**Background**

Our firm builds small robot arms and rents them by the month. Renters run them hard and bump them into things, and our workshop overhauls the joints. We need two housed strain wave gear units, small and large, for the wrist and elbow. Figures below read small / large.

**Goals**

- Ratio 100 / 80. Output torque 10 / 31 N·m rated, 36 / 70 N·m peak.
- The unit alone carries the link, with 3,000 / 3,500 N along the axis.
- Backlash at the output no more than 20 arcsec.
- Input speed averages 3,500 r/min, two shifts a day.
- Grease stays in, whatever way the arm points.
- Units come apart for overhaul without destroying any machined piece.

**Constraints**

- Room: 82 / 88 mm diameter, 48 / 44 mm length. Mass at most 0.6 / 0.8 kg.
- Arm casting: bore 56 / 63 mm H7. Six M4 screws pass through the unit's flange on a 65 / 71 mm circle; between them, six M4 threads take the motor plate.
- Motor plate: bore 38 / 48 mm H7. It closes the input side. The small plate brings its own 47.5 x 2 mm O-ring; the large one brings none.
- Link: flat face, six M4 on 23 mm / six M5 on 27 mm, centring spigot 11 / 10 mm.
- Motor shaft: 8 mm with a 3 mm key. The small motor may sit 0.15 mm off the axis; the large one is true within 0.02 mm. They give 0.2 / 0.7 N·m continuously and 0.6 / 1.5 N·m at peak.
- Volume: 3,000 of each size a year.
- This is a premium product: accuracy comes before cost, but the price must still suit a rented arm.
- The maker is a precision turning and gear shop. Its hobs begin at module 0.3, and its grinders do only round and flat work.

**Design reasoning**

Pairs of figures read size 14 (small) / size 17 (large).

## What the joint asks

A cup with 200 / 160 teeth in a ring with 202 / 162 falls back two teeth per input turn, which gives 100 and 80. The cup is bent twice per turn. At 3,500 r/min that is 7,000 bends a minute, or nearly seven million in a day of two shifts, so the cup must stay below its endurance limit.

At an assumed efficiency of 0.7, the motor must give 10 / (100 × 0.7) = 0.14 N·m and 31 / (80 × 0.7) = 0.55 N·m at rated load. At peak it is 0.51 and 1.25 N·m. The motors have that.

## Five choices that set the layout

| Question | Chosen | Alternative | Why it loses |
|---|---|---|---|
| Output bearing | one row of crossed rollers, with the output flange as inner ring | two thin ball bearings, 7 mm wide each | 14 mm replaces a 7.8 mm rim; the units grow to 48.6 / 45.2 mm, past 48 / 44 |
| Ring gear | cut in the housing | separate ring, screwed in | only 1.2 / 1.9 mm lies between tooth roots and motor pilot |
| Tooth size | module 0.175 / 0.27, broached | module 0.3, hobbed | pitch circles of 60 / 48 mm do not fit inside pilots of 38 / 48 mm |
| Small input | cam floating on an Oldham coupling | cam keyed to the shaft | the lobes rise only 0.15 mm, so a 0.15 mm offset cancels one |
| Large input | one-piece keyed cam | Oldham coupling | its hub would end near 44.3 mm, past 44; the true shaft does not need it |

## The cup and its oval

Two teeth of difference mean that the mouth must move out by one module. The cup flares from its floor, so the cam needs less rise at the balls: 0.175 × 17.75 / 21 = 0.15 mm, and 0.22 mm in size 17.

The rim under the tooth roots is 0.41 / 0.53 mm thick. Bending it costs 3·E·(t/2)·w/R² = 77 / 101 MPa at the mouth. The plain wall is 0.25 / 0.3 mm, and peak torque shears it by T/(2πr²t) = 79 / 84 MPa. The 0.4 mm diaphragm works harder: I estimate 320 / 270 MPa, against about 450 MPa that the steel should endure. Peak torque adds 92 / 132 MPa of shear there, which must be worked in before release.

That estimate depends on centring, because an offset between ring and output bearing tilts the cup. The housing's spigot therefore has a nominal 0.004 mm of play in a ground seat of the bearing; its h6 tolerance and an H6 seat, not yet called for in the model, can add 0.032 mm.

## Backlash

Both splines have round double-arc teeth. They are measured over pins and sorted in classes of 0.002 mm. Each ring takes a cup 0 to 0.004 mm larger than its exact mate, so at nominal sizes the flanks meet slightly tight. The wave bearing's play, 0.01 mm at the balls and up to 0.016 mm in the cup's H6 bore, can undo that. Ring, cup and wave generator stay a set.

The Oldham slides have 0.02 mm of play each, over lengths of 28 and 24.7 mm. That is 2 × (0.02/28 + 0.02/24.7) rad at the input, or 6.3 arcsec at the output. With 0.025 mm in each slide it is 7.9 arcsec, and about 9 at 70 °C, because bronze expands more than steel.

## Carrying the link

There are 36 / 44 rollers, 3 mm in diameter, and their direction alternates. Half of them take a given axial load: 3,000 / (18 × sin 45°) = 236 N each in size 14, and 225 N in size 17. On 2.15 mm of flank this gives about 1,600 MPa of contact pressure, where hardened bearing steel takes some 4,000 MPa at rest. A pull away from the housing adds at most 375 / 350 N to each M3 bearing screw.

## Torque from cup to flange

Six M4 / M5 screws of class 12.9 clamp the cup's boss. At a low preload of 5.6 / 9 kN and friction of 0.15, they hold 6 × 5.6 kN × 0.15 × 8.5 mm = 43 N·m, and 77 N·m in size 17. That is little above 36 / 70 N·m for an arm that gets bumped, so six 2.5 mm dowels back them up. Alone at peak torque each dowel would carry 0.79 / 1.54 kN, or 161 / 313 MPa of shear.

The dowel holes are reamed through cup and flange together. Only 0.85 / 1.35 mm remains between them and the centring bore; in size 14 the output threads leave little room further out.

## Pieces, materials and processes

At 3,000 a year of each size, turned blanks with broached or milled details suit the shop.

| Piece | Material | Process | What it asks of the shape |
|---|---|---|---|
| Circular spline | 42CrMo4 | turned, drilled, teeth broached | teeth alike along their length, open at both ends |
| Flexspline | 42CrMo4 | turned, pot-broached on a plug | smaller body behind the teeth |
| Output flange, seal race, housing race | 100Cr6 | turned, drilled, tracks hardened and ground | relief at each track root |
| Clamp ring | C45 | turned, drilled | plain ring with spigot |
| Floating cam, rigid cam | 42CrMo4 | turned, lobes finish-milled | no ground ovals |
| Input hub | 42CrMo4 | turned, milled, keyway broached, flats ground | keyway runs right through |
| Oldham slider | phosphor bronze | turned, milled | open slot and jaws |
| Thrust washer | phosphor bronze | turned | plain ring |

Bought: flexible wave bearings of 25.1 x 33.9 x 6.3 and 30.3 x 41.7 x 6.7 mm, graded rollers, dowels, screws, lock washers, circlip, seals and O-rings. The cam is 0.01 mm over the wave bearing's bore. More would use up the balls' play, because the thin inner ring grows with the fit.

## Keeping the grease in

A lip seal runs on the output flange. O-rings close the split of the outer race, its joint with the housing and the output face. The centre bore is open, so the output end is tight only with a link bolted on. The motor plate closes the other end. Size 17 carries a face O-ring; size 14 has the groove for the plate's own. No cables or hoses pass through.

## Assembly and overhaul

1. Lay the output flange in the seal race, load the rollers, then add O-ring, housing race and M2 joining screws. Press in the lip seal.
2. Drive in the dowels, push on the cup, and screw down the clamp ring.
3. Build the wave generator and push it into the cup, which turns oval. On its motor, size 17 needs another order: see its set screw below.
4. Enter the oval cup in the ring, turning the cam until the teeth find their gaps. Fit the bearing screws.

Knock-out holes lie behind the dowels. The rigid cam has two M4 puller threads.

## Check against the brief

| Target | Verdict |
|---|---|
| Ratio 100 / 80 | met |
| Rated and peak torque | to be tested; the sums above hold at peak, but the diaphragm's still lacks its shear; fatigue life is unproven |
| Axial load 3,000 / 3,500 N | met at rest along the axis, about 1,600 of 4,000 MPa at the rollers; their life in motion is to be calculated, and tilting by the link is to be tested |
| Backlash 20 arcsec | to be worked out with the wave bearing's play, then tested; the small coupling uses about 9 when warm |
| 3,500 r/min, two shifts | to be tested; the wave bearing's life still needs its sum |
| Grease tightness | to be tested, with link and motor plate fitted |
| Overhaul | small: met by screws, circlip and knock-out holes, if the motor plate gets its access hole; large: to be tested, because of its set screw; matched sets must stay together |
| Diameter 82 / 88 mm | met, 73 / 79 |
| Length 48 / 44 mm | met, 42.4 / 39 |
| Mass 0.6 / 0.8 kg | met, at most about 0.55 / 0.70 |
| Casting, plate, link and shaft fits | met in size: pilots 56 / 63 and 38 / 48, screw circles 65 / 71 and 23 / 27, bores 11 / 10 and 8 mm; both set screws are open, see below |
| Shaft offset 0.15 mm, small | met, 0.2 mm of float |
| Motor torque | to be tested; rests on the 0.7 efficiency |
| Cost | not costed; due before release |

Weak spots, of which I accept only the first:

- **Matched parts.** A worn ring or cup cannot be replaced singly from stock.
- **Large set screw.** It lies inside the cup, so the cam must be fixed on the motor shaft before the cup closes over it. Whether the cup then enters ring and bearing together must be tried on the first units. If not, the rigid cam needs another axial fixing.
- **Small set screw.** It sits within the motor plate's bore, so the plate needs an access hole, plugged to keep the grease in. The brief names none: the buyer must be asked, and no answer is in yet.

design.py (build123d, millimetres) builds the pieces and their assembly, and ends with product, the parts list, where each made piece names the folder of its shop programs. Its other words: bodies: what moves as one, the first standing still; joins: how the copies of a body hold; joints: a tree, each at 0 in the pose drawn; flexible: thin and springy; couples: gears, screws, belts and cables; order: each copy with the way it comes from, and how far; show: about six seconds of the product at work; stands: false if it is held, hung or bolted down; mounted: what a wall, door or bench holds; hosted: borne by the machine named in part_of; bends: pressed aside as the other moves; part_of: the larger machine; carries: the load of its use; yearly: how many are made in a year; spec: the ratings, loads, sizes and flows of such a product; tolerances: datums, sizes and fits that matter, by piece.

FILE: design.py
"""Two housed cup-type strain wave gear units: size 14 with an Oldham hub, and size 17 with a rigid cam."""
import math
from dataclasses import dataclass

from build123d import *


# Heights (_Z, _z) count from the output face.
EDGE = 0.3  # lead-in chamfer
FINE_EDGE = 0.15
ROOT_R = 0.5  # radius in turned shoulders
PILOT_R = 0.25  # at the foot of a pilot, clear of its mate's lead-in
SLIP = 0.02  # play of the clamp ring's spigot, taken off the spigot
SLIDE = 0.02  # play of each Oldham slide, ground off the tongue to suit its slider, within 0.005
PITCH = {2: 0.4, 3: 0.5, 4: 0.7, 5: 0.8}  # ISO 261 coarse
CLEARANCE = {2: 2.4, 3: 3.4, 4: 4.5, 5: 5.5}  # ISO 273 medium

# Teeth, in modules. Both gears have one double-arc form: a round head, and a fully round root tangent to it
# The cup cones, so a tooth lifts two thirds of a module at its inner end and a whole one at the mouth. The heads are conjugate to
# all these lifts: each section of the face closes, the mouth about 12 degrees from the lobe, the ball plane 19, the inner end 26
# Rings and cups are measured over pins and sorted in classes of 0.002. Each ring takes a cup that is 0 to 0.004 larger than its
# exact mate, never smaller; the two are marked and stay a set with their wave generator
PRESSURE_ANGLE = 8  # on the pitch circle
WAIST_ANGLE = 3  # of the flank, where head and root meet
TOOTH_HEAD_R = math.pi / 4 / math.cos(math.radians(PRESSURE_ANGLE))  # half a pitch thick: the flanks meet about 0.001 mm tight
ADDENDUM = 0.6
TOOTH_LEAD_L = 4  # the cup's teeth taper to its mouth: their lead-in, and the relief of the free edge
TOOTH_LEAD_DEPTH = 1.2
EXTRA_TEETH = 2
EFFICIENCY = 0.7  # at rated torque

# Circular spline
FLANGE_HOLES = 6  # plain ones, and as many tapped ones between them
FLANGE_SCREW = 4
MOTOR_PILOT_H = 2
BODY_PILOT_LEAD = 0.9
RING_LEAD = 0.5  # chamfer where the cup enters the internal teeth
FACE_GROOVE_W = 2.8
FACE_GROOVE_DEPTH = 1.5
FACE_CORD = 2
RING_STRETCH = 0.2  # on the diameter: keeps an O-ring on its seat until the host's plate squeezes it
SPIGOT_H = 3
SPIGOT_WALL = 1.5
SPIGOT_PLAY = 0.004  # h6 in the bearing's ground seat: it centres the teeth on the cup's boss
GREASE_POCKET = 2  # widening of the bore under the teeth, a side
GREASE_POCKET_H = 2
SKIRT_TAP_DEPTH = 8
DRILL_PAST = 2.5  # pitches of drilled hole under a blind thread

# Crossed roller bearing
BEARING_Z = 16.5  # joint with the circular spline
COLLAR_Z = 0.5
HEAD_Z = 4.5  # the face that the bearing screws clamp
TRACK_Z = 9.5  # roller centres
SPLIT_Z = 11.5  # the faces on which the outer ring's halves meet
REGISTER_PLAY = 0.004  # of the spigot that centres one half in the other; each is ground in one holding with its flank, and paired
ROLLER_D = 3  # a full complement
ROLLER_L = 2.9
ROLLER_EDGE = 0.2
ROLLER_PRELOAD = 0.002  # set by the grade of the rollers
TRACK_HALF = (ROLLER_D - ROLLER_PRELOAD) / math.sqrt(2)  # half the diagonal of the square track
RING_GAP = 0.6  # between inner and outer ring
RELIEF_W = 0.6  # grinding relief in the root of each V
RELIEF_DEPTH = 0.2
BEARING_SCREW = 3
BEARING_SCREW_L = 20
LOCK_WASHER_D = 5.6  # DIN 7980, M3
LOCK_WASHER_BORE = 3.1
LOCK_WASHER_T = 1
JOIN_SCREW = 2  # keeps the outer ring's halves together; heads sunk
JOIN_SCREW_L = 8
JOIN_SINK_D = 4.2
JOIN_SINK_DEPTH = 2
JOINT_EDGE = 0.5
JOINT_CORD = 1  # O-ring between bearing and circular spline
JOINT_GROOVE_W = 1.4
JOINT_GROOVE_DEPTH = 0.8
JOINT_RING_Z = BEARING_Z - JOINT_GROOVE_DEPTH / 2
SPIGOT_SEAT_DEPTH = 3.5
SPLIT_CORD = 0.8  # O-ring between the outer ring's halves; its gland, under the spigot, is as high as the relief
SPLIT_GLAND_W = 1.1
SPLIT_RIB_H = 0.5  # keeps that ring from the rollers
SEAL_W = 4
SEAL_SECTION = 4.5
SEAL_Z = 0.7
SEAL_SQUEEZE = 0.2  # on the diameter, in its seat
LIP_SQUEEZE = 0.3  # on the diameter, on the land
SEAL_WALL = 1
LIP_H = 2.8  # of the sealing edge, from the seal's back
LIP_RELIEF = 0.5  # a side, before and behind that edge
LIP_NOSE = 0.8
GARTER_D = 1

# Output flange
BOSS_Z = 12.5  # seat of the flexspline
RIM_Z = 13.3
LAND_Z = 5.5  # end of the seal land
OUTPUT_HOLES = 6  # as many cup screws and dowels, which carry the torque together
DOWEL_D = 2.5  # H7, reamed through cup and finished flange together, on a mandrel in their bores; the two are marked and stay a pair
DOWEL_OVER = 0.005  # m6 pin: a transition fit, driven in
DOWEL_L = 6
DOWEL_PCD = 15.2
DOWEL_DROP = 0.4  # below the clamp ring, which traps it
KNOCK_OUT_D = 2.1  # behind each dowel

# Flexspline and clamp ring
CUP_DROP = 0.1  # rim below the motor pilot
DIAPHRAGM_T = 0.4
CUP_CORNER_R = 1.2
MOUTH_LEAD = 0.4  # length of the lead-in for the wave bearing
BOSS_R = 1
TOOTH_RUN_OUT = 1.5
CLAMP_EDGE_R = 1.5  # from the edge of the cup's boss the rim curves clear of the diaphragm, and stands out past the screw heads
CLAMP_ENTRY = 3  # of its spigot into the output flange

# Wave generator
INPUT_BORE = 8  # H7
KEY_W = 3  # DIN 6885 keyway 3 x 1.4
KEY_DEPTH = 1.4
BALLS = 23
BALL_PLAY = 0.01
RACE_DEPTH = 0.25
CAM_PRESS = 0.01  # on the diameter, k5 to m5: the thin inner ring grows by as much, and the balls keep their play
CAM_SHOULDER = 0.7  # a side
CAM_SHOULDER_H = 0.3
CAM_LIP_T = 1  # stops the cage before its horns leave the balls
CAGE_T = 1.6
CAGE_PLAY = 0.08
CAGE_LIFT = 0.2  # of its back above the rings' inner faces
CAGE_HORN = 0.6  # above the ball centres
PULLER_HOLES = (22, 2, 90)  # in the rigid cam: circle, count, first angle from the keyway
PULLER_SCREW = 4
RIGID_CAM_L = 13.5
RIGID_BOSS_D = 16
RIGID_SCREW_ANGLE = 90  # of the set screw that takes the mesh's thrust, from the keyway

# Oldham coupling
HUB_D = 15
HUB_L = 17.8
HUB_FOOT_D = 30
HUB_FOOT_T = 1.6
HUB_FLATS = 17
FLOAT = 0.2  # travel of the cam to each side
END_PLAY = 0.2  # of the stack between the hub's foot and the circlip
SLIDER_D = HUB_FOOT_D
SLIDER_BORE = 15.8  # floats clear of the hub
SLIDER_WEB = 2
JAW_H = 1.5
FORK_EDGE = 0.25  # lead-in of slot and jaws
TONGUE_W = 5
TONGUE_SPAN = 28
TONGUE_H = 1.1
SLOT_DEPTH = 1.3
WASHER_D = 22
WASHER_BORE = 15.1
WASHER_T = 1
WASHER_R = 0.6
CLIP_GROOVE_D = 14.3  # DIN 471, 15 x 1
CLIP_GROOVE_W = 1.1
CLIP_T = 1
CLIP_BACK = 2.5
CLIP_TAPER = 0.5  # offset of its outer edge
CLIP_LUG = 3.6
CLIP_EYE = 1.7
CLIP_LUG_ANGLE = 26  # each side of the gap
CLIP_ANGLE = -46  # of the gap, from the keyway
SET_SCREW = 3
SET_SCREW_L = 3
SET_SCREW_DROP = 2.2  # below the hub's end
SET_SCREW_ANGLE = 160  # from the keyway


@dataclass
class Size:
    """What differs between the frame sizes."""

    name: str
    ratio: int
    module: float
    rated_nm: float
    peak_nm: float
    axial_n: float
    grams: int
    flange_d: float
    flange_t: float
    flange_pcd: float
    hole_edge: float
    face_z: float
    motor_pilot_d: float
    body_pilot_d: float
    body_pilot_h: float
    face_groove_d: float
    cup_room_d: float
    tooth_w: float
    race_d: float
    collar_d: float
    bearing_pcd: float
    bearing_screws: int
    track_d: float
    rollers: int
    register_d: float
    split_ring_bore: float
    land_d: float
    output_ring_bore: float
    output_cord: float
    output_step_h: float
    output_bore: float
    output_pcd: float
    output_screw: int
    output_tap_depth: float
    cup_pcd: float
    cup_screw_l: float
    cup_bore: float
    cup_wall: float
    boss_d: float
    boss_t: float
    clamp_t: float
    cam_d: float
    cam_z: float
    wave_w: float
    ball_d: float
    at: tuple
    housing_angle: float
    bearing_angle: float
    key_angle: float

    def __post_init__(self):
        self.cup_teeth = EXTRA_TEETH * self.ratio
        self.ring_teeth = self.cup_teeth + EXTRA_TEETH
        self.cup_tip_d = self.module * (self.cup_teeth + 2 * ADDENDUM)
        self.cup_nose_d = self.cup_tip_d - 2 * TOOTH_LEAD_DEPTH * self.module
        self.ring_tip_d = self.module * (self.ring_teeth - 2 * ADDENDUM)
        self.face_h = self.face_z - BEARING_Z
        self.skirt_h = self.face_h - self.flange_t
        self.housing_h = self.face_h + MOTOR_PILOT_H
        self.spigot_d = self.cup_room_d + 2 * SPIGOT_WALL
        self.seal_d = self.land_d + 2 * SEAL_SECTION
        self.split_rib_d = self.register_d - 2 * SPLIT_GLAND_W
        self.output_face_d = self.output_ring_bore + RING_STRETCH
        self.cup_l = self.face_z + MOTOR_PILOT_H - CUP_DROP - BOSS_Z
        self.floor_z = BOSS_Z + self.boss_t
        self.dowel_seat = DOWEL_L + DOWEL_DROP - self.boss_t
        self.clamp_d = self.boss_d + 2 * CLAMP_EDGE_R
        self.clamp_bore = self.output_bore - 2 * SPIGOT_WALL
        self.ball_pcd = (self.cam_d + self.cup_bore) / 2
        self.wave_z = self.cam_z - self.wave_w  # the cam's shoulder
        # The cup flares from its floor: this rise of the cam at the balls bends the mouth out by one module
        self.lobe = round(self.module * (self.wave_z + self.wave_w / 2 - self.floor_z) / (self.cup_l - self.boss_t), 2)
        # The cup is timed to the cam, so that its teeth stand in the ring's gaps at both lobes
        self.output_angle = self.housing_angle - (self.key_angle - self.housing_angle) / self.ratio
        # Hole circles: diameter, count, first angle
        self.plain_holes = (self.flange_pcd, FLANGE_HOLES, 0)
        self.tapped_holes = (self.flange_pcd, FLANGE_HOLES, 180 / FLANGE_HOLES)
        self.bearing_holes = (self.bearing_pcd, self.bearing_screws, self.bearing_angle)
        self.join_holes = (self.bearing_pcd, self.bearing_screws // 2, self.bearing_angle + 180 / self.bearing_screws)
        self.output_holes = (self.output_pcd, OUTPUT_HOLES, 0)
        self.dowel_holes = (DOWEL_PCD, OUTPUT_HOLES, 0)
        self.cup_holes = (self.cup_pcd, OUTPUT_HOLES, 180 / OUTPUT_HOLES)


S14 = Size(
    name="14", ratio=100, module=0.175,
    rated_nm=10, peak_nm=36, axial_n=3000, grams=520,
    flange_d=73, flange_t=7, flange_pcd=65, hole_edge=0.1, face_z=34, face_groove_d=47.6,
    motor_pilot_d=38, body_pilot_d=56, body_pilot_h=3.5,  # pilots h7
    race_d=55, bearing_pcd=49, bearing_screws=8,
    collar_d=42.5, track_d=35, rollers=36, register_d=44, split_ring_bore=42, land_d=31,
    output_ring_bore=29, output_cord=0.5, output_step_h=0.4,
    output_bore=11, output_pcd=23, output_screw=4, output_tap_depth=8,
    cup_room_d=38, tooth_w=7, cup_wall=0.25, boss_d=23, boss_t=2.4, clamp_t=2, cup_pcd=17, cup_screw_l=12,
    cup_bore=33.9, cam_d=25.1, cam_z=35.8, wave_w=6.3, ball_d=3.175,
    at=(0, 0, 0), housing_angle=18, bearing_angle=0, key_angle=-107,
)
S17 = Size(
    name="17", ratio=80, module=0.27,
    rated_nm=31, peak_nm=70, axial_n=3500, grams=680,
    flange_d=79, flange_t=8, flange_pcd=71, hole_edge=0.3, face_z=37, face_groove_d=53.7,
    motor_pilot_d=48, body_pilot_d=63, body_pilot_h=4,  # pilots h7
    race_d=62, bearing_pcd=56, bearing_screws=10,
    collar_d=49.5, track_d=42.5, rollers=44, register_d=51, split_ring_bore=49, land_d=38,
    output_ring_bore=34.5, output_cord=0.8, output_step_h=0.6,
    output_bore=10, output_pcd=27, output_screw=5, output_tap_depth=8.5,
    cup_room_d=45, tooth_w=8.5, cup_wall=0.3, boss_d=27, boss_t=3, clamp_t=2.5, cup_pcd=19, cup_screw_l=14,
    cup_bore=41.7, cam_d=30.3, cam_z=37.7, wave_w=6.7, ball_d=4,
    at=(67.5, 76, 0), housing_angle=-5, bearing_angle=13, key_angle=79,
)

FACE_RING_BORE = S17.face_groove_d - RING_STRETCH  # only this unit has its ring in the groove; the other's comes with the motor plate

# Heights in the Oldham stack
CAM_BACK = CAM_SHOULDER_H + CAM_LIP_T  # from the cam's shoulder to its inner face
SLIDER_Z = S14.wave_z - CAM_BACK - SLIDER_WEB
HUB_Z = SLIDER_Z - HUB_FOOT_T
CLIP_Z = S14.cam_z + WASHER_T + END_PLAY
CLIP_GROOVE_H = CLIP_Z + CLIP_T - CLIP_GROOVE_W - HUB_Z  # on the hub

# Set screws: angle from the keyway, and height on the piece
HUB_SCREW = (SET_SCREW_ANGLE, HUB_L - SET_SCREW_DROP)
CAM_SCREW = (RIGID_SCREW_ANGLE, (S17.wave_w - RIGID_CAM_L - CAM_BACK) / 2)


def half_section(*corners):
    """The section of a turned piece, from corners (diameter, z) or (diameter, z, chamfer or fillet, size)."""
    with BuildSketch(Plane.XZ) as half:
        with BuildLine():
            Polyline([(d / 2, z) for d, z, *_ in corners], close=True)
        make_face()
        for d, z, finish, size in sorted((c for c in corners if len(c) == 4), key=lambda c: c[3]):
            finish(half.vertices().sort_by_distance((d / 2, z, 0))[0], size)
    return half.sketch


def spots(circle):
    """The x and y of each hole of a hole circle."""
    pcd, count, first = circle
    angles = [math.radians(first + 360 * k / count) for k in range(count)]
    return [(pcd / 2 * math.cos(a), pcd / 2 * math.sin(a)) for a in angles]


def holes(circle, d, z):
    """A sketch of the holes of a hole circle, at height z."""
    with BuildSketch(Plane.XY.offset(z)) as sketch:
        with Locations(spots(circle)):
            Circle(d / 2)
    return sketch.sketch


def edges_at(builder, kind, z):
    """The lines or circles of a piece that lie at height z."""
    return builder.edges().filter_by(kind).filter_by(lambda e: all(math.isclose((e @ t).Z, z, abs_tol=1e-6) for t in (0, 0.5)))


def mouths(builder, d, z):
    """The edges of the holes of diameter d at height z."""
    return edges_at(builder, GeomType.CIRCLE, z).filter_by(lambda e: math.isclose(2 * e.radius, d))


def spline_arcs(module, teeth, internal=False):
    """Head and root arcs of a gear, in turn; the blank gives the tips. On +x lies a tooth, or an internal gear's gap."""
    pressure, waist = math.radians(PRESSURE_ANGLE), math.radians(WAIST_ANGLE)
    centre = -TOOTH_HEAD_R * math.sin(pressure)
    half, waist_h = TOOTH_HEAD_R * math.cos(waist), centre + TOOTH_HEAD_R * math.sin(waist)
    root_h = waist_h - (math.pi / 2 - half) * (1 - math.sin(waist)) / math.cos(waist)
    head = ((-half, waist_h), (0, centre + TOOTH_HEAD_R), (half, waist_h))
    root = ((half, waist_h), (math.pi / 2, root_h), (math.pi - half, waist_h))

    def point(k, along, height):
        if internal:
            along, height = along + math.pi / 2, -height
        return Vector(module * (teeth / 2 + height), 0).rotate(Axis.Z, 360 * (k + along / math.pi) / teeth)

    return [Edge.make_three_point_arc(*(point(k, *p) for p in arc)) for k in range(teeth) for arc in (head, root)]


def keyway(z):
    """A sketch of the input keyway, toward +x."""
    with BuildSketch(Plane.XY.offset(z)) as sketch:
        Rectangle(INPUT_BORE / 2 + KEY_DEPTH, KEY_W, align=(Align.MIN, Align.CENTER))
    return sketch.sketch


def set_screw_plane(screw, r):
    """Square to a set screw, r from the input axis, looking outward."""
    angle, height = screw
    way = Vector(1, 0, 0).rotate(Axis.Z, angle)
    return Plane(way * r + Vector(0, 0, height), z_dir=way)


def wave(s, d):
    """Half axes of the ellipse into which the cam bends a circle of diameter d; the long one lies along x."""
    return d / 2 + s.lobe, d / 2 - s.lobe


def ball_centres(s):
    a, b = wave(s, s.ball_pcd)
    return [(a * math.cos(math.tau * k / BALLS), b * math.sin(math.tau * k / BALLS), s.wave_w / 2) for k in range(BALLS)]


# ---------------------------------------------------------------- fixed link


def circular_spline_section(s):
    teeth_from, pilot_from = s.housing_h - s.tooth_w, s.skirt_h - s.body_pilot_h
    return half_section(
        (s.cup_room_d, -SPIGOT_H, chamfer, EDGE),
        (s.spigot_d - SPIGOT_PLAY, -SPIGOT_H, chamfer, EDGE),
        (s.spigot_d - SPIGOT_PLAY, 0),
        (s.race_d, 0, chamfer, EDGE),
        (s.race_d, pilot_from - BODY_PILOT_LEAD),
        (s.body_pilot_d, pilot_from),
        (s.body_pilot_d, s.skirt_h, fillet, ROOT_R),
        (s.flange_d, s.skirt_h, chamfer, EDGE),
        (s.flange_d, s.face_h, chamfer, EDGE),
        (s.motor_pilot_d, s.face_h, fillet, PILOT_R),
        (s.motor_pilot_d, s.housing_h, chamfer, EDGE),
        (s.ring_tip_d, s.housing_h, chamfer, FINE_EDGE),
        (s.ring_tip_d, teeth_from, chamfer, RING_LEAD),
        (s.cup_room_d + 2 * GREASE_POCKET, teeth_from),
        (s.cup_room_d + 2 * GREASE_POCKET, teeth_from - GREASE_POCKET_H),
        (s.cup_room_d, 0),
    )


def make_circular_spline(s):
    """Flange, skirt and internal gear in one; z = 0 is its joint with the bearing."""
    with BuildPart() as housing:
        revolve(circular_spline_section(s), Axis.Z)
        # O-ring groove for the motor plate
        with BuildSketch(Plane.XY.offset(s.face_h)):
            Circle(s.face_groove_d / 2 + FACE_GROOVE_W)
            Circle(s.face_groove_d / 2, mode=Mode.SUBTRACT)
        extrude(amount=-FACE_GROOVE_DEPTH, mode=Mode.SUBTRACT)
        # Flange holes, plain and tapped in turn
        for circle, d in ((s.plain_holes, CLEARANCE[FLANGE_SCREW]), (s.tapped_holes, FLANGE_SCREW)):
            with Locations([(x, y, s.face_h) for x, y in spots(circle)]):
                CounterSinkHole(d / 2, d / 2 + s.hole_edge, counter_sink_angle=90)
        # Blind threads for the bearing screws
        pitch = PITCH[BEARING_SCREW]
        extrude(holes(s.bearing_holes, BEARING_SCREW, 0), SKIRT_TAP_DEPTH, mode=Mode.SUBTRACT)
        extrude(holes(s.bearing_holes, BEARING_SCREW - pitch, SKIRT_TAP_DEPTH), DRILL_PAST * pitch, mode=Mode.SUBTRACT)
        # Internal teeth
        with BuildSketch(Plane.XY.offset(s.housing_h)):
            make_face(spline_arcs(s.module, s.ring_teeth, internal=True))
        extrude(amount=-s.tooth_w, mode=Mode.SUBTRACT)
    return housing.part


def seal_race_section(s):
    split, track, collar, seat = (z - HEAD_Z for z in (SPLIT_Z, TRACK_Z, COLLAR_Z, SEAL_Z + SEAL_W))
    root_d, bore = s.track_d + 2 * TRACK_HALF, s.track_d + RING_GAP
    return half_section(
        (s.seal_d, collar, chamfer, EDGE),
        (s.collar_d, collar, chamfer, EDGE),
        (s.collar_d, 0, fillet, ROOT_R),
        (s.race_d, 0, chamfer, EDGE),
        (s.race_d, split),
        (s.register_d, split, chamfer, EDGE),
        (s.register_d, track - RELIEF_W / 2, fillet, PILOT_R),
        (root_d - RELIEF_W, track - RELIEF_W / 2),
        (bore, track - TRACK_HALF + RING_GAP / 2),
        (bore, seat),
        (s.seal_d, seat, fillet, ROOT_R),
    )


def make_seal_race(s):
    """Output-side half of the bearing's outer ring, with the register for the other; z = 0 is the face that the bearing screws clamp."""
    with BuildPart() as race:
        revolve(seal_race_section(s), Axis.Z)
        extrude(holes(s.bearing_holes, CLEARANCE[BEARING_SCREW], 0), SPLIT_Z - HEAD_Z, mode=Mode.SUBTRACT)
        extrude(holes(s.join_holes, CLEARANCE[JOIN_SCREW], 0), SPLIT_Z - HEAD_Z, mode=Mode.SUBTRACT)
        extrude(holes(s.join_holes, JOIN_SINK_D, 0), JOIN_SINK_DEPTH, mode=Mode.SUBTRACT)
    return race.part


def housing_race_section(s):
    top, track = BEARING_Z - SPLIT_Z, TRACK_Z - SPLIT_Z
    root_d, bore, spigot_end = s.track_d + 2 * TRACK_HALF, s.track_d + RING_GAP, track + RELIEF_W / 2
    return half_section(
        (root_d + 2 * RELIEF_DEPTH, spigot_end - SPLIT_RIB_H),
        (s.split_rib_d, spigot_end - SPLIT_RIB_H),
        (s.split_rib_d, spigot_end),
        (s.register_d - REGISTER_PLAY, spigot_end, chamfer, EDGE),
        (s.register_d - REGISTER_PLAY, 0, fillet, PILOT_R),
        (s.race_d, 0),
        (s.race_d, top, chamfer, JOINT_EDGE),
        (s.spigot_d + 2 * JOINT_GROOVE_W, top),
        (s.spigot_d + 2 * JOINT_GROOVE_W, top - JOINT_GROOVE_DEPTH),
        (s.spigot_d, top - JOINT_GROOVE_DEPTH, chamfer, EDGE),
        (s.spigot_d, top - SPIGOT_SEAT_DEPTH, fillet, ROOT_R),
        (bore, top - SPIGOT_SEAT_DEPTH, chamfer, EDGE),
        (bore, track + TRACK_HALF - RING_GAP / 2),
        (root_d - RELIEF_W, spigot_end),
        (root_d + 2 * RELIEF_DEPTH, spigot_end),
    )


def make_housing_race(s):
    """Housing-side half of the bearing's outer ring; its flank of the track lies in the spigot that centres the other half. z = 0 is the split."""
    with BuildPart() as race:
        revolve(housing_race_section(s), Axis.Z)
        extrude(holes(s.bearing_holes, CLEARANCE[BEARING_SCREW], 0), BEARING_Z - SPLIT_Z, mode=Mode.SUBTRACT)
        extrude(holes(s.join_holes, JOIN_SCREW, 0), BEARING_Z - SPLIT_Z, mode=Mode.SUBTRACT)
    return race.part


# ---------------------------------------------------------------- output link


def output_flange_section(s):
    root_d, rim_d, flank = s.track_d - 2 * TRACK_HALF, s.track_d - RING_GAP, TRACK_HALF - RING_GAP / 2
    seat_d = s.boss_d + 2 * BOSS_R
    return half_section(
        (s.output_bore, 0, chamfer, EDGE),
        (s.output_face_d, 0),
        (s.output_face_d, s.output_step_h),
        (s.land_d, s.output_step_h, chamfer, EDGE),
        (s.land_d, LAND_Z),
        (rim_d, LAND_Z, chamfer, EDGE),
        (rim_d, TRACK_Z - flank),
        (root_d + RELIEF_W, TRACK_Z - RELIEF_W / 2),
        (root_d - 2 * RELIEF_DEPTH, TRACK_Z - RELIEF_W / 2),
        (root_d - 2 * RELIEF_DEPTH, TRACK_Z + RELIEF_W / 2),
        (root_d + RELIEF_W, TRACK_Z + RELIEF_W / 2),
        (rim_d, TRACK_Z + flank),
        (rim_d, RIM_Z, chamfer, EDGE),
        (seat_d + 4 * (RIM_Z - BOSS_Z), RIM_Z),
        (seat_d, BOSS_Z),
        (s.output_bore, BOSS_Z, chamfer, EDGE),
    )


def make_output_flange(s):
    """The bearing's inner ring; z = 0 is the output face."""
    pitch = PITCH[s.output_screw]
    with BuildPart() as flange:
        revolve(output_flange_section(s), Axis.Z)
        # Blind threads for the load
        extrude(holes(s.output_holes, s.output_screw, 0), s.output_tap_depth, mode=Mode.SUBTRACT)
        extrude(holes(s.output_holes, s.output_screw - pitch, s.output_tap_depth), DRILL_PAST * pitch, mode=Mode.SUBTRACT)
        # Through threads and dowel seats for the flexspline
        extrude(holes(s.cup_holes, s.output_screw, 0), BOSS_Z, mode=Mode.SUBTRACT)
        extrude(holes(s.dowel_holes, KNOCK_OUT_D, 0), BOSS_Z, mode=Mode.SUBTRACT)
        extrude(holes(s.dowel_holes, DOWEL_D, BOSS_Z), -s.dowel_seat, mode=Mode.SUBTRACT)
        chamfer(mouths(flange, s.output_screw, 0), EDGE)
        chamfer(mouths(flange, DOWEL_D, BOSS_Z), FINE_EDGE)
    return flange.part


def flexspline_section(s):
    wall_d, under, teeth_from = s.cup_bore + 2 * s.cup_wall, s.boss_t - DIAPHRAGM_T, s.cup_l - s.tooth_w
    return half_section(
        (s.output_bore, 0),
        (s.boss_d, 0),
        (s.boss_d, under, fillet, BOSS_R),
        (wall_d, under, fillet, CUP_CORNER_R + s.cup_wall),
        (wall_d, teeth_from - TOOTH_RUN_OUT),
        (s.cup_tip_d, teeth_from),
        (s.cup_tip_d, s.cup_l - TOOTH_LEAD_L * s.module),
        (s.cup_nose_d, s.cup_l),
        (s.cup_bore + 2 * FINE_EDGE, s.cup_l),
        (s.cup_bore, s.cup_l - MOUTH_LEAD),
        (s.cup_bore, s.boss_t, fillet, CUP_CORNER_R),
        (s.output_bore, s.boss_t, chamfer, EDGE),
    )


def make_flexspline(s):
    """The thin cup, round as it is made: the wave bearing bends its rim by one module. z = 0 is the face of its boss."""
    with BuildPart() as cup:
        revolve(flexspline_section(s), Axis.Z)
        extrude(holes(s.cup_holes, CLEARANCE[s.output_screw], 0), s.boss_t, mode=Mode.SUBTRACT)
        extrude(holes(s.dowel_holes, DOWEL_D, 0), s.boss_t, mode=Mode.SUBTRACT)
        chamfer(mouths(cup, DOWEL_D, 0), FINE_EDGE)
        # Tooth gaps, finer than any hob of the shop and so pot-broached on a plug
        with BuildSketch(Plane.XY.offset(s.cup_l)):
            Circle(s.cup_room_d / 2)
            make_face(spline_arcs(s.module, s.cup_teeth), mode=Mode.SUBTRACT)
        extrude(amount=-(s.tooth_w + TOOTH_RUN_OUT), mode=Mode.SUBTRACT)
    return cup.part


def clamp_ring_section(s):
    tip = -(s.boss_t + CLAMP_ENTRY)
    return half_section(
        (s.clamp_bore, tip, chamfer, EDGE),
        (s.output_bore - SLIP, tip, chamfer, EDGE),
        (s.output_bore - SLIP, 0),
        (s.clamp_d, 0, fillet, CLAMP_EDGE_R),
        (s.clamp_d, s.clamp_t, chamfer, FINE_EDGE),
        (s.clamp_bore, s.clamp_t, chamfer, EDGE),
    )


def make_clamp_ring(s):
    """Its spigot centres the flexspline on the output flange; z = 0 is the face that bears on the boss."""
    with BuildPart() as ring:
        revolve(clamp_ring_section(s), Axis.Z)
        extrude(holes(s.cup_holes, CLEARANCE[s.output_screw], 0), s.clamp_t, mode=Mode.SUBTRACT)
    return ring.part


# ---------------------------------------------------------------- input link


def cam_section(s, bore, boss_d, end):
    """A cam before its lobes are cut: shoulder, cage lip, and a boss down to z = end."""
    shoulder_d = s.cam_d + 2 * CAM_SHOULDER
    return half_section(
        (bore, end, chamfer, EDGE),
        (boss_d, end, chamfer, EDGE),
        (boss_d, -CAM_BACK),
        (s.ball_pcd, -CAM_BACK, chamfer, FINE_EDGE),
        (s.ball_pcd, -CAM_SHOULDER_H, chamfer, FINE_EDGE),
        (shoulder_d, -CAM_SHOULDER_H),
        (shoulder_d, s.wave_w),
        (bore, s.wave_w, chamfer, EDGE),
    )


def lobes(s):
    """A sketch of what is cut away round the two lobes, on the cam's shoulder."""
    with BuildSketch() as sketch:
        Circle(s.ball_pcd / 2)
        Ellipse(*wave(s, s.cam_d + CAM_PRESS), mode=Mode.SUBTRACT)
    return sketch.sketch


def rigid_cam_section(s=S17):
    return cam_section(s, INPUT_BORE, RIGID_BOSS_D, s.wave_w - RIGID_CAM_L)


def make_rigid_cam(s=S17):
    """One-piece cam, keyed to the motor shaft; z = 0 is the shoulder for the wave bearing."""
    with BuildPart() as cam:
        revolve(rigid_cam_section(s), Axis.Z)
        extrude(lobes(s), s.wave_w, mode=Mode.SUBTRACT)  # finish-milled in tempered steel, not ground
        chamfer(cam.faces().sort_by(Axis.Z)[-1].outer_wire().edges(), EDGE)
        extrude(keyway(s.wave_w), -RIGID_CAM_L, mode=Mode.SUBTRACT)
        extrude(holes(PULLER_HOLES, PULLER_SCREW, -CAM_BACK), CAM_BACK + s.wave_w, mode=Mode.SUBTRACT)
        with BuildSketch(set_screw_plane(CAM_SCREW, 0)):
            Circle(SET_SCREW / 2)
        extrude(amount=RIGID_BOSS_D, mode=Mode.SUBTRACT)
    return cam.part


def floating_cam_section(s=S14):
    return cam_section(s, HUB_D + 2 * FLOAT, TONGUE_SPAN, -CAM_BACK - TONGUE_H)


def make_floating_cam(s=S14):
    """Cam of the Oldham form, with two tongues along x; z = 0 is the shoulder for the wave bearing."""
    with BuildPart() as cam:
        revolve(floating_cam_section(s), Axis.Z)
        extrude(lobes(s), s.wave_w, mode=Mode.SUBTRACT)  # finish-milled in tempered steel, not ground
        chamfer(cam.faces().sort_by(Axis.Z)[-1].outer_wire().edges(), EDGE)
        with BuildSketch(Plane.XY.offset(-CAM_BACK)):
            Circle(s.ball_pcd / 2)
            Rectangle(s.cup_bore, TONGUE_W - SLIDE, mode=Mode.SUBTRACT)
        extrude(amount=-TONGUE_H, mode=Mode.SUBTRACT)
    return cam.part


def slider_section():
    return half_section(
        (SLIDER_BORE, -JAW_H),
        (SLIDER_D, -JAW_H, chamfer, EDGE),
        (SLIDER_D, SLIDER_WEB, chamfer, EDGE),
        (SLIDER_BORE, SLIDER_WEB, chamfer, EDGE),
    )


def make_oldham_slider():
    """A slot along x for the cam's tongues, and jaws along y for the hub's foot; z = 0 bears on that foot."""
    with BuildPart() as slider:
        revolve(slider_section(), Axis.Z)
        with BuildSketch(Plane.XY.offset(SLIDER_WEB)):
            Rectangle(2 * SLIDER_D, TONGUE_W)
        extrude(amount=-SLOT_DEPTH, mode=Mode.SUBTRACT)
        with BuildSketch():
            Rectangle(HUB_FLATS, 2 * SLIDER_D)
        extrude(amount=-JAW_H, mode=Mode.SUBTRACT)
        # Lead-ins of slot and jaws
        for z in (SLIDER_WEB, -JAW_H):
            chamfer(edges_at(slider, GeomType.LINE, z), FORK_EDGE)
    return slider.part


def hub_section():
    return half_section(
        (INPUT_BORE, 0, chamfer, EDGE),
        (HUB_FOOT_D, 0, chamfer, EDGE),
        (HUB_FOOT_D, HUB_FOOT_T, chamfer, EDGE),
        (HUB_D, HUB_FOOT_T),
        (HUB_D, HUB_L, chamfer, EDGE),
        (INPUT_BORE, HUB_L, chamfer, EDGE),
    )


def make_input_hub():
    """Keyed hub of the Oldham form; z = 0 is its inner end."""
    with BuildPart() as hub:
        revolve(hub_section(), Axis.Z)
        # Circlip groove
        with BuildSketch(Plane.XY.offset(CLIP_GROOVE_H)):
            Circle(HUB_FOOT_D / 2)
            Circle(CLIP_GROOVE_D / 2, mode=Mode.SUBTRACT)
        extrude(amount=CLIP_GROOVE_W, mode=Mode.SUBTRACT)
        # Two flats drive the slider
        with BuildSketch():
            Rectangle(2 * HUB_FOOT_D, HUB_FOOT_D)
            Rectangle(HUB_FLATS - SLIDE, HUB_FOOT_D, mode=Mode.SUBTRACT)
        extrude(amount=HUB_FOOT_T, mode=Mode.SUBTRACT)
        extrude(keyway(0), HUB_L, mode=Mode.SUBTRACT)
        with BuildSketch(set_screw_plane(HUB_SCREW, 0)):
            Circle(SET_SCREW / 2)
        extrude(amount=HUB_D, mode=Mode.SUBTRACT)
    return hub.part


def washer_section():
    return half_section((WASHER_BORE, 0), (WASHER_D, 0), (WASHER_D, WASHER_T, fillet, WASHER_R), (WASHER_BORE, WASHER_T))


def make_thrust_washer():
    with BuildPart() as washer:
        revolve(washer_section(), Axis.Z)
    return washer.part


# ---------------------------------------------------------------- bought parts


def make_wave_ring(s, side):
    """Inner (side -1) or outer (side 1) ring of the flexible ball bearing, bent as it sits on the cam."""
    a, b = wave(s, s.ball_pcd)
    back, land = (s.cup_bore - s.cam_d) / 4, s.ball_d / 2 - RACE_DEPTH
    with BuildPart() as ring:
        with BuildSketch(mode=Mode.PRIVATE) as path:
            Ellipse(a, b)
        with BuildSketch(Plane.XZ) as profile:
            with Locations((a + side * (back + land) / 2, s.wave_w / 2)):
                Rectangle(back - land, s.wave_w)
            chamfer(profile.vertices().group_by(Axis.X)[-(side > 0)], EDGE if side > 0 else FINE_EDGE)
            with Locations((a, s.wave_w / 2)):
                Circle(s.ball_d / 2 + BALL_PLAY / 2, mode=Mode.SUBTRACT)
        sweep(path=path.wires()[0], is_frenet=True)
    return ring.part


def make_wave_cage(s):
    """One-sided snap cage; its back faces the cam's lip."""
    with BuildPart() as cage:
        with BuildSketch(Plane.XY.offset(CAGE_LIFT)):
            Ellipse(*wave(s, s.ball_pcd + CAGE_T))
            Ellipse(*wave(s, s.ball_pcd - CAGE_T), mode=Mode.SUBTRACT)
        extrude(amount=s.wave_w / 2 + CAGE_HORN - CAGE_LIFT)
        with Locations(ball_centres(s)):
            Sphere(s.ball_d / 2 + CAGE_PLAY, mode=Mode.SUBTRACT)
    return cage.part


def make_wave_ball(s):
    with BuildPart() as ball:
        Sphere(s.ball_d / 2)
    return ball.part


def make_roller():
    with BuildPart() as roller:
        Cylinder(ROLLER_D / 2, ROLLER_L)
        chamfer(roller.edges().filter_by(GeomType.CIRCLE), ROLLER_EDGE)
    return roller.part


def make_lip_seal(s):
    """Rubber-cased shaft seal, its back to the outside; z = 0 is that back."""
    case_d, clear_d = s.seal_d + SEAL_SQUEEZE, s.land_d + 2 * LIP_RELIEF
    back_d = clear_d + 2 * LIP_NOSE
    with BuildPart() as seal:
        revolve(half_section(
            (clear_d, 0),
            (case_d, 0, chamfer, EDGE),
            (case_d, SEAL_W, chamfer, ROOT_R),
            (case_d - 2 * SEAL_WALL, SEAL_W),
            (case_d - 2 * SEAL_WALL, SEAL_WALL),
            (back_d, SEAL_WALL),
            (back_d, LIP_H + LIP_NOSE),
            (clear_d, LIP_H + LIP_NOSE),
            (s.land_d - LIP_SQUEEZE, LIP_H),
            (clear_d, SEAL_WALL),
        ), Axis.Z)
        with Locations((0, 0, LIP_H)):
            Torus(back_d / 2 + FINE_EDGE, GARTER_D / 2)  # garter spring
    return seal.part


def make_o_ring(bore, cord):
    with BuildPart() as ring:
        Torus((bore + cord) / 2, cord / 2)
    return ring.part


def make_circlip():
    """DIN 471, as it sits in its groove; the gap lies toward +x."""
    eye_r = (CLIP_GROOVE_D + CLIP_LUG) / 2
    eyes = [Vector(eye_r, 0).rotate(Axis.Z, side * CLIP_LUG_ANGLE) for side in (-1, 1)]
    with BuildPart() as clip:
        with BuildSketch():
            with Locations((-CLIP_TAPER, 0)):
                Circle(CLIP_GROOVE_D / 2 + CLIP_BACK - CLIP_TAPER)
            Polygon((0, 0), *[eye * 2 for eye in eyes], align=None, mode=Mode.SUBTRACT)
            with Locations(eyes):
                Circle((CLIP_LUG + FINE_EDGE) / 2)
                Circle(CLIP_EYE / 2, mode=Mode.SUBTRACT)
            Circle(CLIP_GROOVE_D / 2, mode=Mode.SUBTRACT)
        extrude(amount=CLIP_T)
    return clip.part


def make_cap_screw(d, length):
    """ISO 4762."""
    head_d, key = {2: (3.8, 1.5), 3: (5.5, 2.5), 4: (7, 3), 5: (8.5, 4)}[d]
    with BuildPart() as screw:
        revolve(half_section((0, -length), (d, -length, chamfer, 0.12 * d), (d, 0), (head_d, 0), (head_d, d, fillet, 0.15 * d), (0, d)), Axis.Z)
        with BuildSketch(Plane.XY.offset(d)):
            RegularPolygon(key / 2, 6, major_radius=False)
        extrude(amount=-0.55 * d, mode=Mode.SUBTRACT)
    return screw.part


def make_lock_washer():
    """Split, and pressed flat under its screw."""
    with BuildPart() as washer:
        with BuildSketch():
            Circle(LOCK_WASHER_D / 2)
            Circle(LOCK_WASHER_BORE / 2, mode=Mode.SUBTRACT)
            Rectangle(LOCK_WASHER_D, EDGE, align=(Align.MIN, Align.CENTER), mode=Mode.SUBTRACT)
        extrude(amount=LOCK_WASHER_T)
    return washer.part


def make_set_screw(d=SET_SCREW, length=SET_SCREW_L):
    """ISO 4026."""
    with BuildPart() as screw:
        revolve(half_section((0, -length), (d, -length, chamfer, 0.12 * d), (d, 0), (0, 0)), Axis.Z)
        with BuildSketch():
            RegularPolygon(d / 4, 6, major_radius=False)
        extrude(amount=-0.4 * d, mode=Mode.SUBTRACT)
    return screw.part


def make_dowel():
    """ISO 8734: hardened and ground, m6."""
    with BuildPart() as dowel:
        Cylinder((DOWEL_D + DOWEL_OVER) / 2, DOWEL_L, align=(Align.CENTER, Align.CENTER, Align.MIN))
        chamfer(dowel.edges().filter_by(GeomType.CIRCLE), DOWEL_D / 10)
    return dowel.part


# ---------------------------------------------------------------- places


def on_housing(s, z):
    return Location(s.at) * Location((0, 0, z), s.housing_angle)


def on_output(s, z):
    return Location(s.at) * Location((0, 0, z), s.output_angle)


def on_input(s, z, turn=0):
    return Location(s.at) * Location((0, 0, z), s.key_angle + turn)


def in_holes(face, circle, flip=0):
    return [face * Location((x, y, 0), (flip, 0, 0)) for x, y in spots(circle)]


def roller_places(s):
    """Each roller lies square to its neighbours."""
    return [on_housing(s, TRACK_Z) * Rot(0, 0, 360 * k / s.rollers) * Location((s.track_d / 2, 0, 0), (0, 45 * (-1) ** k, 0)) for k in range(s.rollers)]


def ball_places(s):
    return [on_input(s, s.wave_z) * Location(centre) for centre in ball_centres(s)]

if __name__ == "__main__":
    roller, dowel, lock_washer, set_screw = make_roller(), make_dowel(), make_lock_washer(), make_set_screw()
    bearing_screw, join_screw = make_cap_screw(BEARING_SCREW, BEARING_SCREW_L), make_cap_screw(JOIN_SCREW, JOIN_SCREW_L)
    cup_screw_14, cup_screw_17 = (make_cap_screw(s.output_screw, s.cup_screw_l) for s in (S14, S17))
    ball_14, ball_17 = make_wave_ball(S14), make_wave_ball(S17)
    assembly = Compound(children=[
        on_housing(S14, BEARING_Z) * make_circular_spline(S14),  # Circular spline 14-1
        on_housing(S14, SPLIT_Z) * make_housing_race(S14),  # Housing race 14-1
        on_housing(S14, HEAD_Z) * make_seal_race(S14),  # Seal race 14-1
        on_housing(S14, SEAL_Z) * make_lip_seal(S14),  # Lip seal 14-1
        on_housing(S14, JOINT_RING_Z) * make_o_ring(S14.spigot_d, JOINT_CORD),  # Housing O-ring 14-1
        on_housing(S14, TRACK_Z) * make_o_ring(S14.split_ring_bore, SPLIT_CORD),  # Race O-ring 14-1
        *[place * roller for place in roller_places(S14)],  # Roller
        *[place * join_screw for place in in_holes(on_housing(S14, HEAD_Z + JOIN_SINK_DEPTH), S14.join_holes, 180)],  # Race screw
        *[place * lock_washer for place in in_holes(on_housing(S14, HEAD_Z), S14.bearing_holes, 180)],  # Lock washer
        *[place * bearing_screw for place in in_holes(on_housing(S14, HEAD_Z - LOCK_WASHER_T), S14.bearing_holes, 180)],  # Bearing screw
        on_output(S14, 0) * make_output_flange(S14),  # Output flange 14-1
        on_output(S14, S14.output_cord / 2) * make_o_ring(S14.output_ring_bore, S14.output_cord),  # Output O-ring 14-1
        on_output(S14, BOSS_Z) * make_flexspline(S14),  # Flexspline 14-1
        on_output(S14, S14.floor_z) * make_clamp_ring(S14),  # Clamp ring 14-1
        *[place * dowel for place in in_holes(on_output(S14, BOSS_Z - S14.dowel_seat), S14.dowel_holes)],  # Dowel
        *[place * cup_screw_14 for place in in_holes(on_output(S14, S14.floor_z + S14.clamp_t), S14.cup_holes)],  # Cup screw 14
        on_input(S14, HUB_Z) * make_input_hub(),  # Input hub-1
        on_input(S14, HUB_Z) * set_screw_plane(HUB_SCREW, INPUT_BORE / 2 + SET_SCREW_L).location * set_screw,  # Set screw-1
        on_input(S14, SLIDER_Z) * make_oldham_slider(),  # Oldham slider-1
        on_input(S14, S14.wave_z) * make_floating_cam(),  # Floating cam-1
        on_input(S14, S14.cam_z) * make_thrust_washer(),  # Thrust washer-1
        on_input(S14, CLIP_Z, CLIP_ANGLE) * make_circlip(),  # Circlip-1
        on_input(S14, S14.wave_z) * make_wave_ring(S14, -1),  # Wave inner ring 14-1
        on_input(S14, S14.wave_z) * make_wave_ring(S14, 1),  # Wave outer ring 14-1
        on_input(S14, S14.wave_z) * make_wave_cage(S14),  # Wave cage 14-1
        *[place * ball_14 for place in ball_places(S14)],  # Wave ball 14
        on_housing(S17, BEARING_Z) * make_circular_spline(S17),  # Circular spline 17-1
        on_housing(S17, SPLIT_Z) * make_housing_race(S17),  # Housing race 17-1
        on_housing(S17, HEAD_Z) * make_seal_race(S17),  # Seal race 17-1
        on_housing(S17, SEAL_Z) * make_lip_seal(S17),  # Lip seal 17-1
        on_housing(S17, JOINT_RING_Z) * make_o_ring(S17.spigot_d, JOINT_CORD),  # Housing O-ring 17-1
        on_housing(S17, TRACK_Z) * make_o_ring(S17.split_ring_bore, SPLIT_CORD),  # Race O-ring 17-1
        on_housing(S17, S17.face_z - FACE_GROOVE_DEPTH + FACE_CORD / 2) * make_o_ring(FACE_RING_BORE, FACE_CORD),  # Face O-ring-1
        *[place * roller for place in roller_places(S17)],  # Roller
        *[place * join_screw for place in in_holes(on_housing(S17, HEAD_Z + JOIN_SINK_DEPTH), S17.join_holes, 180)],  # Race screw
        *[place * lock_washer for place in in_holes(on_housing(S17, HEAD_Z), S17.bearing_holes, 180)],  # Lock washer
        *[place * bearing_screw for place in in_holes(on_housing(S17, HEAD_Z - LOCK_WASHER_T), S17.bearing_holes, 180)],  # Bearing screw
        on_output(S17, 0) * make_output_flange(S17),  # Output flange 17-1
        on_output(S17, S17.output_cord / 2) * make_o_ring(S17.output_ring_bore, S17.output_cord),  # Output O-ring 17-1
        on_output(S17, BOSS_Z) * make_flexspline(S17),  # Flexspline 17-1
        on_output(S17, S17.floor_z) * make_clamp_ring(S17),  # Clamp ring 17-1
        *[place * dowel for place in in_holes(on_output(S17, BOSS_Z - S17.dowel_seat), S17.dowel_holes)],  # Dowel
        *[place * cup_screw_17 for place in in_holes(on_output(S17, S17.floor_z + S17.clamp_t), S17.cup_holes)],  # Cup screw 17
        on_input(S17, S17.wave_z) * make_rigid_cam(),  # Rigid cam-1
        on_input(S17, S17.wave_z) * set_screw_plane(CAM_SCREW, INPUT_BORE / 2 + SET_SCREW_L).location * set_screw,  # Set screw-2
        on_input(S17, S17.wave_z) * make_wave_ring(S17, -1),  # Wave inner ring 17-1
        on_input(S17, S17.wave_z) * make_wave_ring(S17, 1),  # Wave outer ring 17-1
        on_input(S17, S17.wave_z) * make_wave_cage(S17),  # Wave cage 17-1
        *[place * ball_17 for place in ball_places(S17)],  # Wave ball 17
    ])


# ---------------------------------------------------------------- product

UP, DOWN = [0, 0, 1], [0, 0, -1]
SIZES = (S14, S17)
CAM = {"14": "Floating cam-1", "17": "Rigid cam-1"}
COUPLING = {"14": ["Input hub-1", "Set screw-1", "Oldham slider-1", "Thrust washer-1", "Circlip-1"], "17": ["Set screw-2"]}


def one(piece, s):
    return f"{piece} {s.name}-1"


def copies(piece, count, after=0):
    return [f"{piece}-{after + k + 1}" for k in range(count)]


def shared(piece, s):
    """This unit's copies of a part that both sizes use."""
    def count(u):
        return {"Roller": u.rollers, "Bearing screw": u.bearing_screws, "Lock washer": u.bearing_screws, "Race screw": u.join_holes[1], "Dowel": OUTPUT_HOLES}[piece]

    return copies(piece, count(s), count(S14) if s is S17 else 0)


def wave_bearing(s):
    return [one("Wave inner ring", s), one("Wave outer ring", s), one("Wave cage", s), *copies(f"Wave ball {s.name}", BALLS)]


def output_link(s):
    single = [one(piece, s) for piece in ("Output flange", "Output O-ring", "Flexspline", "Clamp ring")]
    return [*single, *shared("Dowel", s), *copies(f"Cup screw {s.name}", OUTPUT_HOLES)]


def pieces_of(s):
    n = s.name
    bearing = f"flexible thin-section ball bearing {s.cam_d} x {s.cup_bore} x {s.wave_w}"
    return {
        f"Circular spline {n}": {"folder": f"circular_spline_{n}", "material": "alloy steel 42CrMo4", "finish": "bright steel"},
        f"Flexspline {n}": {"folder": f"flexspline_{n}", "material": "alloy steel 42CrMo4", "finish": "steel", "flexible": True},
        f"Output flange {n}": {"folder": f"output_flange_{n}", "material": "bearing steel 100Cr6", "finish": "bright steel"},
        f"Seal race {n}": {"folder": f"seal_race_{n}", "material": "bearing steel 100Cr6", "finish": "bright steel"},
        f"Housing race {n}": {"folder": f"housing_race_{n}", "material": "bearing steel 100Cr6", "finish": "bright steel"},
        f"Clamp ring {n}": {"folder": f"clamp_ring_{n}", "material": "steel C45", "finish": "steel"},
        f"Cup screw {n}": {"bought": f"ISO4762 M{s.output_screw}x{s.cup_screw_l}", "finish": "blackened steel"},  # class 12.9
        f"Lip seal {n}": {"bought": f"rotary shaft seal {s.land_d} x {s.seal_d:g} x {SEAL_W} NBR", "material": "rubber NBR", "finish": "black rubber", "grams": 3},
        f"Housing O-ring {n}": {"bought": f"ORING {s.spigot_d:g}x{JOINT_CORD}", "material": "rubber NBR"},
        f"Race O-ring {n}": {"bought": f"ORING {s.split_ring_bore}x{SPLIT_CORD}", "material": "rubber NBR"},
        # Against the load's flange it shuts in the centre bore and all holes of the output face
        f"Output O-ring {n}": {"bought": f"ORING {s.output_ring_bore}x{s.output_cord}", "material": "rubber NBR"},
        f"Wave inner ring {n}": {"bought": bearing, "material": "bearing steel 100Cr6", "finish": "bright steel"},
        f"Wave outer ring {n}": {"bought": bearing, "material": "bearing steel 100Cr6", "finish": "bright steel"},
        f"Wave ball {n}": {"bought": bearing, "material": "bearing steel 100Cr6", "finish": "chrome"},
        f"Wave cage {n}": {"bought": bearing, "material": "PA6-GF30", "finish": "black plastic"},
    }


def steps_of(s):
    """Output bearing, flexspline and wave generator; then the cup, now oval and with its teeth in the gaps at both lobes, enters the circular spline."""
    def put(names, way=UP, travel=40):
        return {"put": names if isinstance(names, list) else [names], "from": way, "travel": travel}

    def screw_in(name, screw):
        return put(name, list(Vector(1, 0, 0).rotate(Axis.Z, s.key_angle + screw[0])), 20)

    output_end = [
        {"put": [one("Seal race", s)]},
        put(one("Output flange", s)),
        *[put(name, list((place.position - Vector(s.at) - Vector(0, 0, TRACK_Z)).normalized() + Vector(UP)), 15) for name, place in zip(shared("Roller", s), roller_places(s))],
        put(one("Race O-ring", s)),
        put(one("Housing race", s)),
        put(shared("Race screw", s), DOWN),
        put(one("Lip seal", s), DOWN),
        put(shared("Dowel", s)),
        put(one("Flexspline", s)),
        put(one("Clamp ring", s)),
        put(copies(f"Cup screw {s.name}", OUTPUT_HOLES)),
        put(one("Housing O-ring", s)),
    ]
    cam = [{"put": [CAM[s.name]]}, put(wave_bearing(s))]
    generator = [*cam, screw_in("Set screw-2", CAM_SCREW)] if s is S17 else [
        {"put": ["Input hub-1"]},
        put("Oldham slider-1"),
        {"group": "cam with bearing", "steps": cam},
        put("@cam with bearing"),
        put("Thrust washer-1"),
        put("Circlip-1"),
        screw_in("Set screw-1", HUB_SCREW),
    ]
    output_end += [{"group": f"wave generator {s.name}", "steps": generator}, put(f"@wave generator {s.name}")]
    return [
        put(one("Circular spline", s)),
        {"group": f"output end {s.name}", "steps": output_end},
        put(f"@output end {s.name}", DOWN),  # the cam is turned slowly until the teeth find their gaps
        put(shared("Lock washer", s), DOWN),
        put(shared("Bearing screw", s), DOWN),
        put(one("Output O-ring", s), DOWN),
    ]


product = {
    "name": "Strain wave gear units 14-100 (Oldham hub) and 17-80 (rigid cam)",
    "yearly": 3000,
    "pieces": {
        **pieces_of(S14),
        **pieces_of(S17),
        "Floating cam": {"folder": "floating_cam", "material": "alloy steel 42CrMo4", "finish": "bright steel"},
        "Rigid cam": {"folder": "rigid_cam", "material": "alloy steel 42CrMo4", "finish": "bright steel"},
        "Input hub": {"folder": "input_hub", "material": "alloy steel 42CrMo4", "finish": "steel"},
        "Oldham slider": {"folder": "oldham_slider", "material": "phosphor bronze", "finish": "bronze"},
        "Thrust washer": {"folder": "thrust_washer", "material": "phosphor bronze", "finish": "bronze"},
        "Circlip": {"bought": "circlip DIN 471 15 x 1", "material": "spring steel", "finish": "blackened steel", "flexible": True},
        "Set screw": {"bought": f"ISO4026 M{SET_SCREW}x{SET_SCREW_L}"},
        "Roller": {"bought": f"cylindrical bearing roller {ROLLER_D} x {ROLLER_L}, graded in steps of 0.001", "material": "bearing steel 100Cr6", "finish": "chrome"},
        "Bearing screw": {"bought": f"ISO4762 M{BEARING_SCREW}x{BEARING_SCREW_L}", "finish": "nickel"},  # class 12.9
        "Lock washer": {"bought": "lock washer DIN 7980 M3", "finish": "nickel"},
        "Race screw": {"bought": f"ISO4762 M{JOIN_SCREW}x{JOIN_SCREW_L}", "finish": "nickel"},
        "Dowel": {"bought": f"hardened dowel pin ISO 8734 {DOWEL_D} x {DOWEL_L}, tolerance m6", "material": "bearing steel 100Cr6", "finish": "steel"},
        "Face O-ring": {"bought": f"ORING {FACE_RING_BORE:g}x{FACE_CORD}", "material": "rubber NBR"},
    },
    "bodies": {
        "housings": [one("Circular spline", s) for s in SIZES],
        **{f"output {s.name}": output_link(s) for s in SIZES},
        **{f"wave generator {s.name}": [CAM[s.name], *COUPLING[s.name], *wave_bearing(s)] for s in SIZES},
    },
    "joins": [
        *[[one("Wave inner ring", s), CAM[s.name], "press"] for s in SIZES],
        *[[one("Lip seal", s), one("Seal race", s), "press"] for s in SIZES],
        ["Circlip-1", "Input hub-1", "snap"],
        ["Face O-ring-1", "Circular spline 17-1", "press"],
        *[[one("Output O-ring", s), one("Output flange", s), "press"] for s in SIZES],
    ],
    "joints": [
        # The motor's shaft carries the wave generator and sets its depth
        *[{"name": f"input {s.name}", "type": "hinge", "on": "housings", "moves": f"wave generator {s.name}", "at": [*s.at[:2], s.wave_z + s.wave_w / 2], "axis": UP, "hosted": True} for s in SIZES],
        *[{"name": f"output {s.name}", "type": "hinge", "on": "housings", "moves": f"output {s.name}", "at": [*s.at[:2], TRACK_Z], "axis": UP} for s in SIZES],
    ],
    # The wave bearing presses the cup's teeth into the circular spline's at two places: two teeth back for each turn.
    "couples": [{"follows": f"output {s.name}", "drive": f"input {s.name}", "ratio": -EXTRA_TEETH / s.cup_teeth, "between": [one("Flexspline", s), one("Wave outer ring", s)]} for s in SIZES],
    "bends": [[one("Flexspline", s), one("Wave outer ring", s)] for s in SIZES],
    "order": [*steps_of(S14), *steps_of(S17), {"put": ["Face O-ring-1"], "from": UP, "travel": 20}],
    "show": [
        {"move": {"input 14": 360, "input 17": 360}, "seconds": 2},
        {"move": {f"input {s.name}": 90 * s.ratio for s in SIZES}, "seconds": 4, "steady": True},
    ],
    "stands": False,
    "mounted": [one("Circular spline", s) for s in SIZES],
    "part_of": "robot joint with its servo motor",
    "carries": [{"on": [one("Output flange", s)], "newtons": s.axial_n} for s in SIZES],
    "tolerances": {
        **{f"Circular spline {s.name}": {"features": [{"at": [(s.spigot_d - SPIGOT_PLAY) / 2, 0, -SPIGOT_H / 2], "size": "h6"}]} for s in SIZES},
        # The wave bearing slides into the cup and is never pinched
        **{f"Flexspline {s.name}": {"features": [{"at": [s.cup_bore / 2, 0, s.cup_l - s.tooth_w / 2], "size": "H6"}]} for s in SIZES},
        # Both jaws take their finish pass from one zero
        "Oldham slider": {"features": [{"at": [side * HUB_FLATS / 2, 0, -JAW_H / 2], "place": 0.01} for side in (-1, 1)]},
        "together": [[f"Flexspline {s.name}", f"Output flange {s.name}"] for s in SIZES],
    },
    # No motor, brake, encoder, board or cable: the host robot brings them
    "spec": {
        "grams": S14.grams + S17.grams,
        "mates": [[one(piece, s), f"PCD {pcd}"] for s in SIZES for piece, pcd in (("Circular spline", s.flange_pcd), ("Output flange", s.output_pcd))],
        # rated: the torque that the host's motor must give for the rated output
        "work": [
            {"drive": f"input {s.name}", "by": "motor", "out": f"output {s.name}", "travel": 360 / s.ratio, "newtons": 1000 * s.rated_nm, "rated": round(1000 * s.rated_nm / s.ratio / EFFICIENCY)}
            for s in SIZES
        ],
        "loads": [{"joint": f"output {s.name}", "newton_metres": s.peak_nm} for s in SIZES],
    },
}
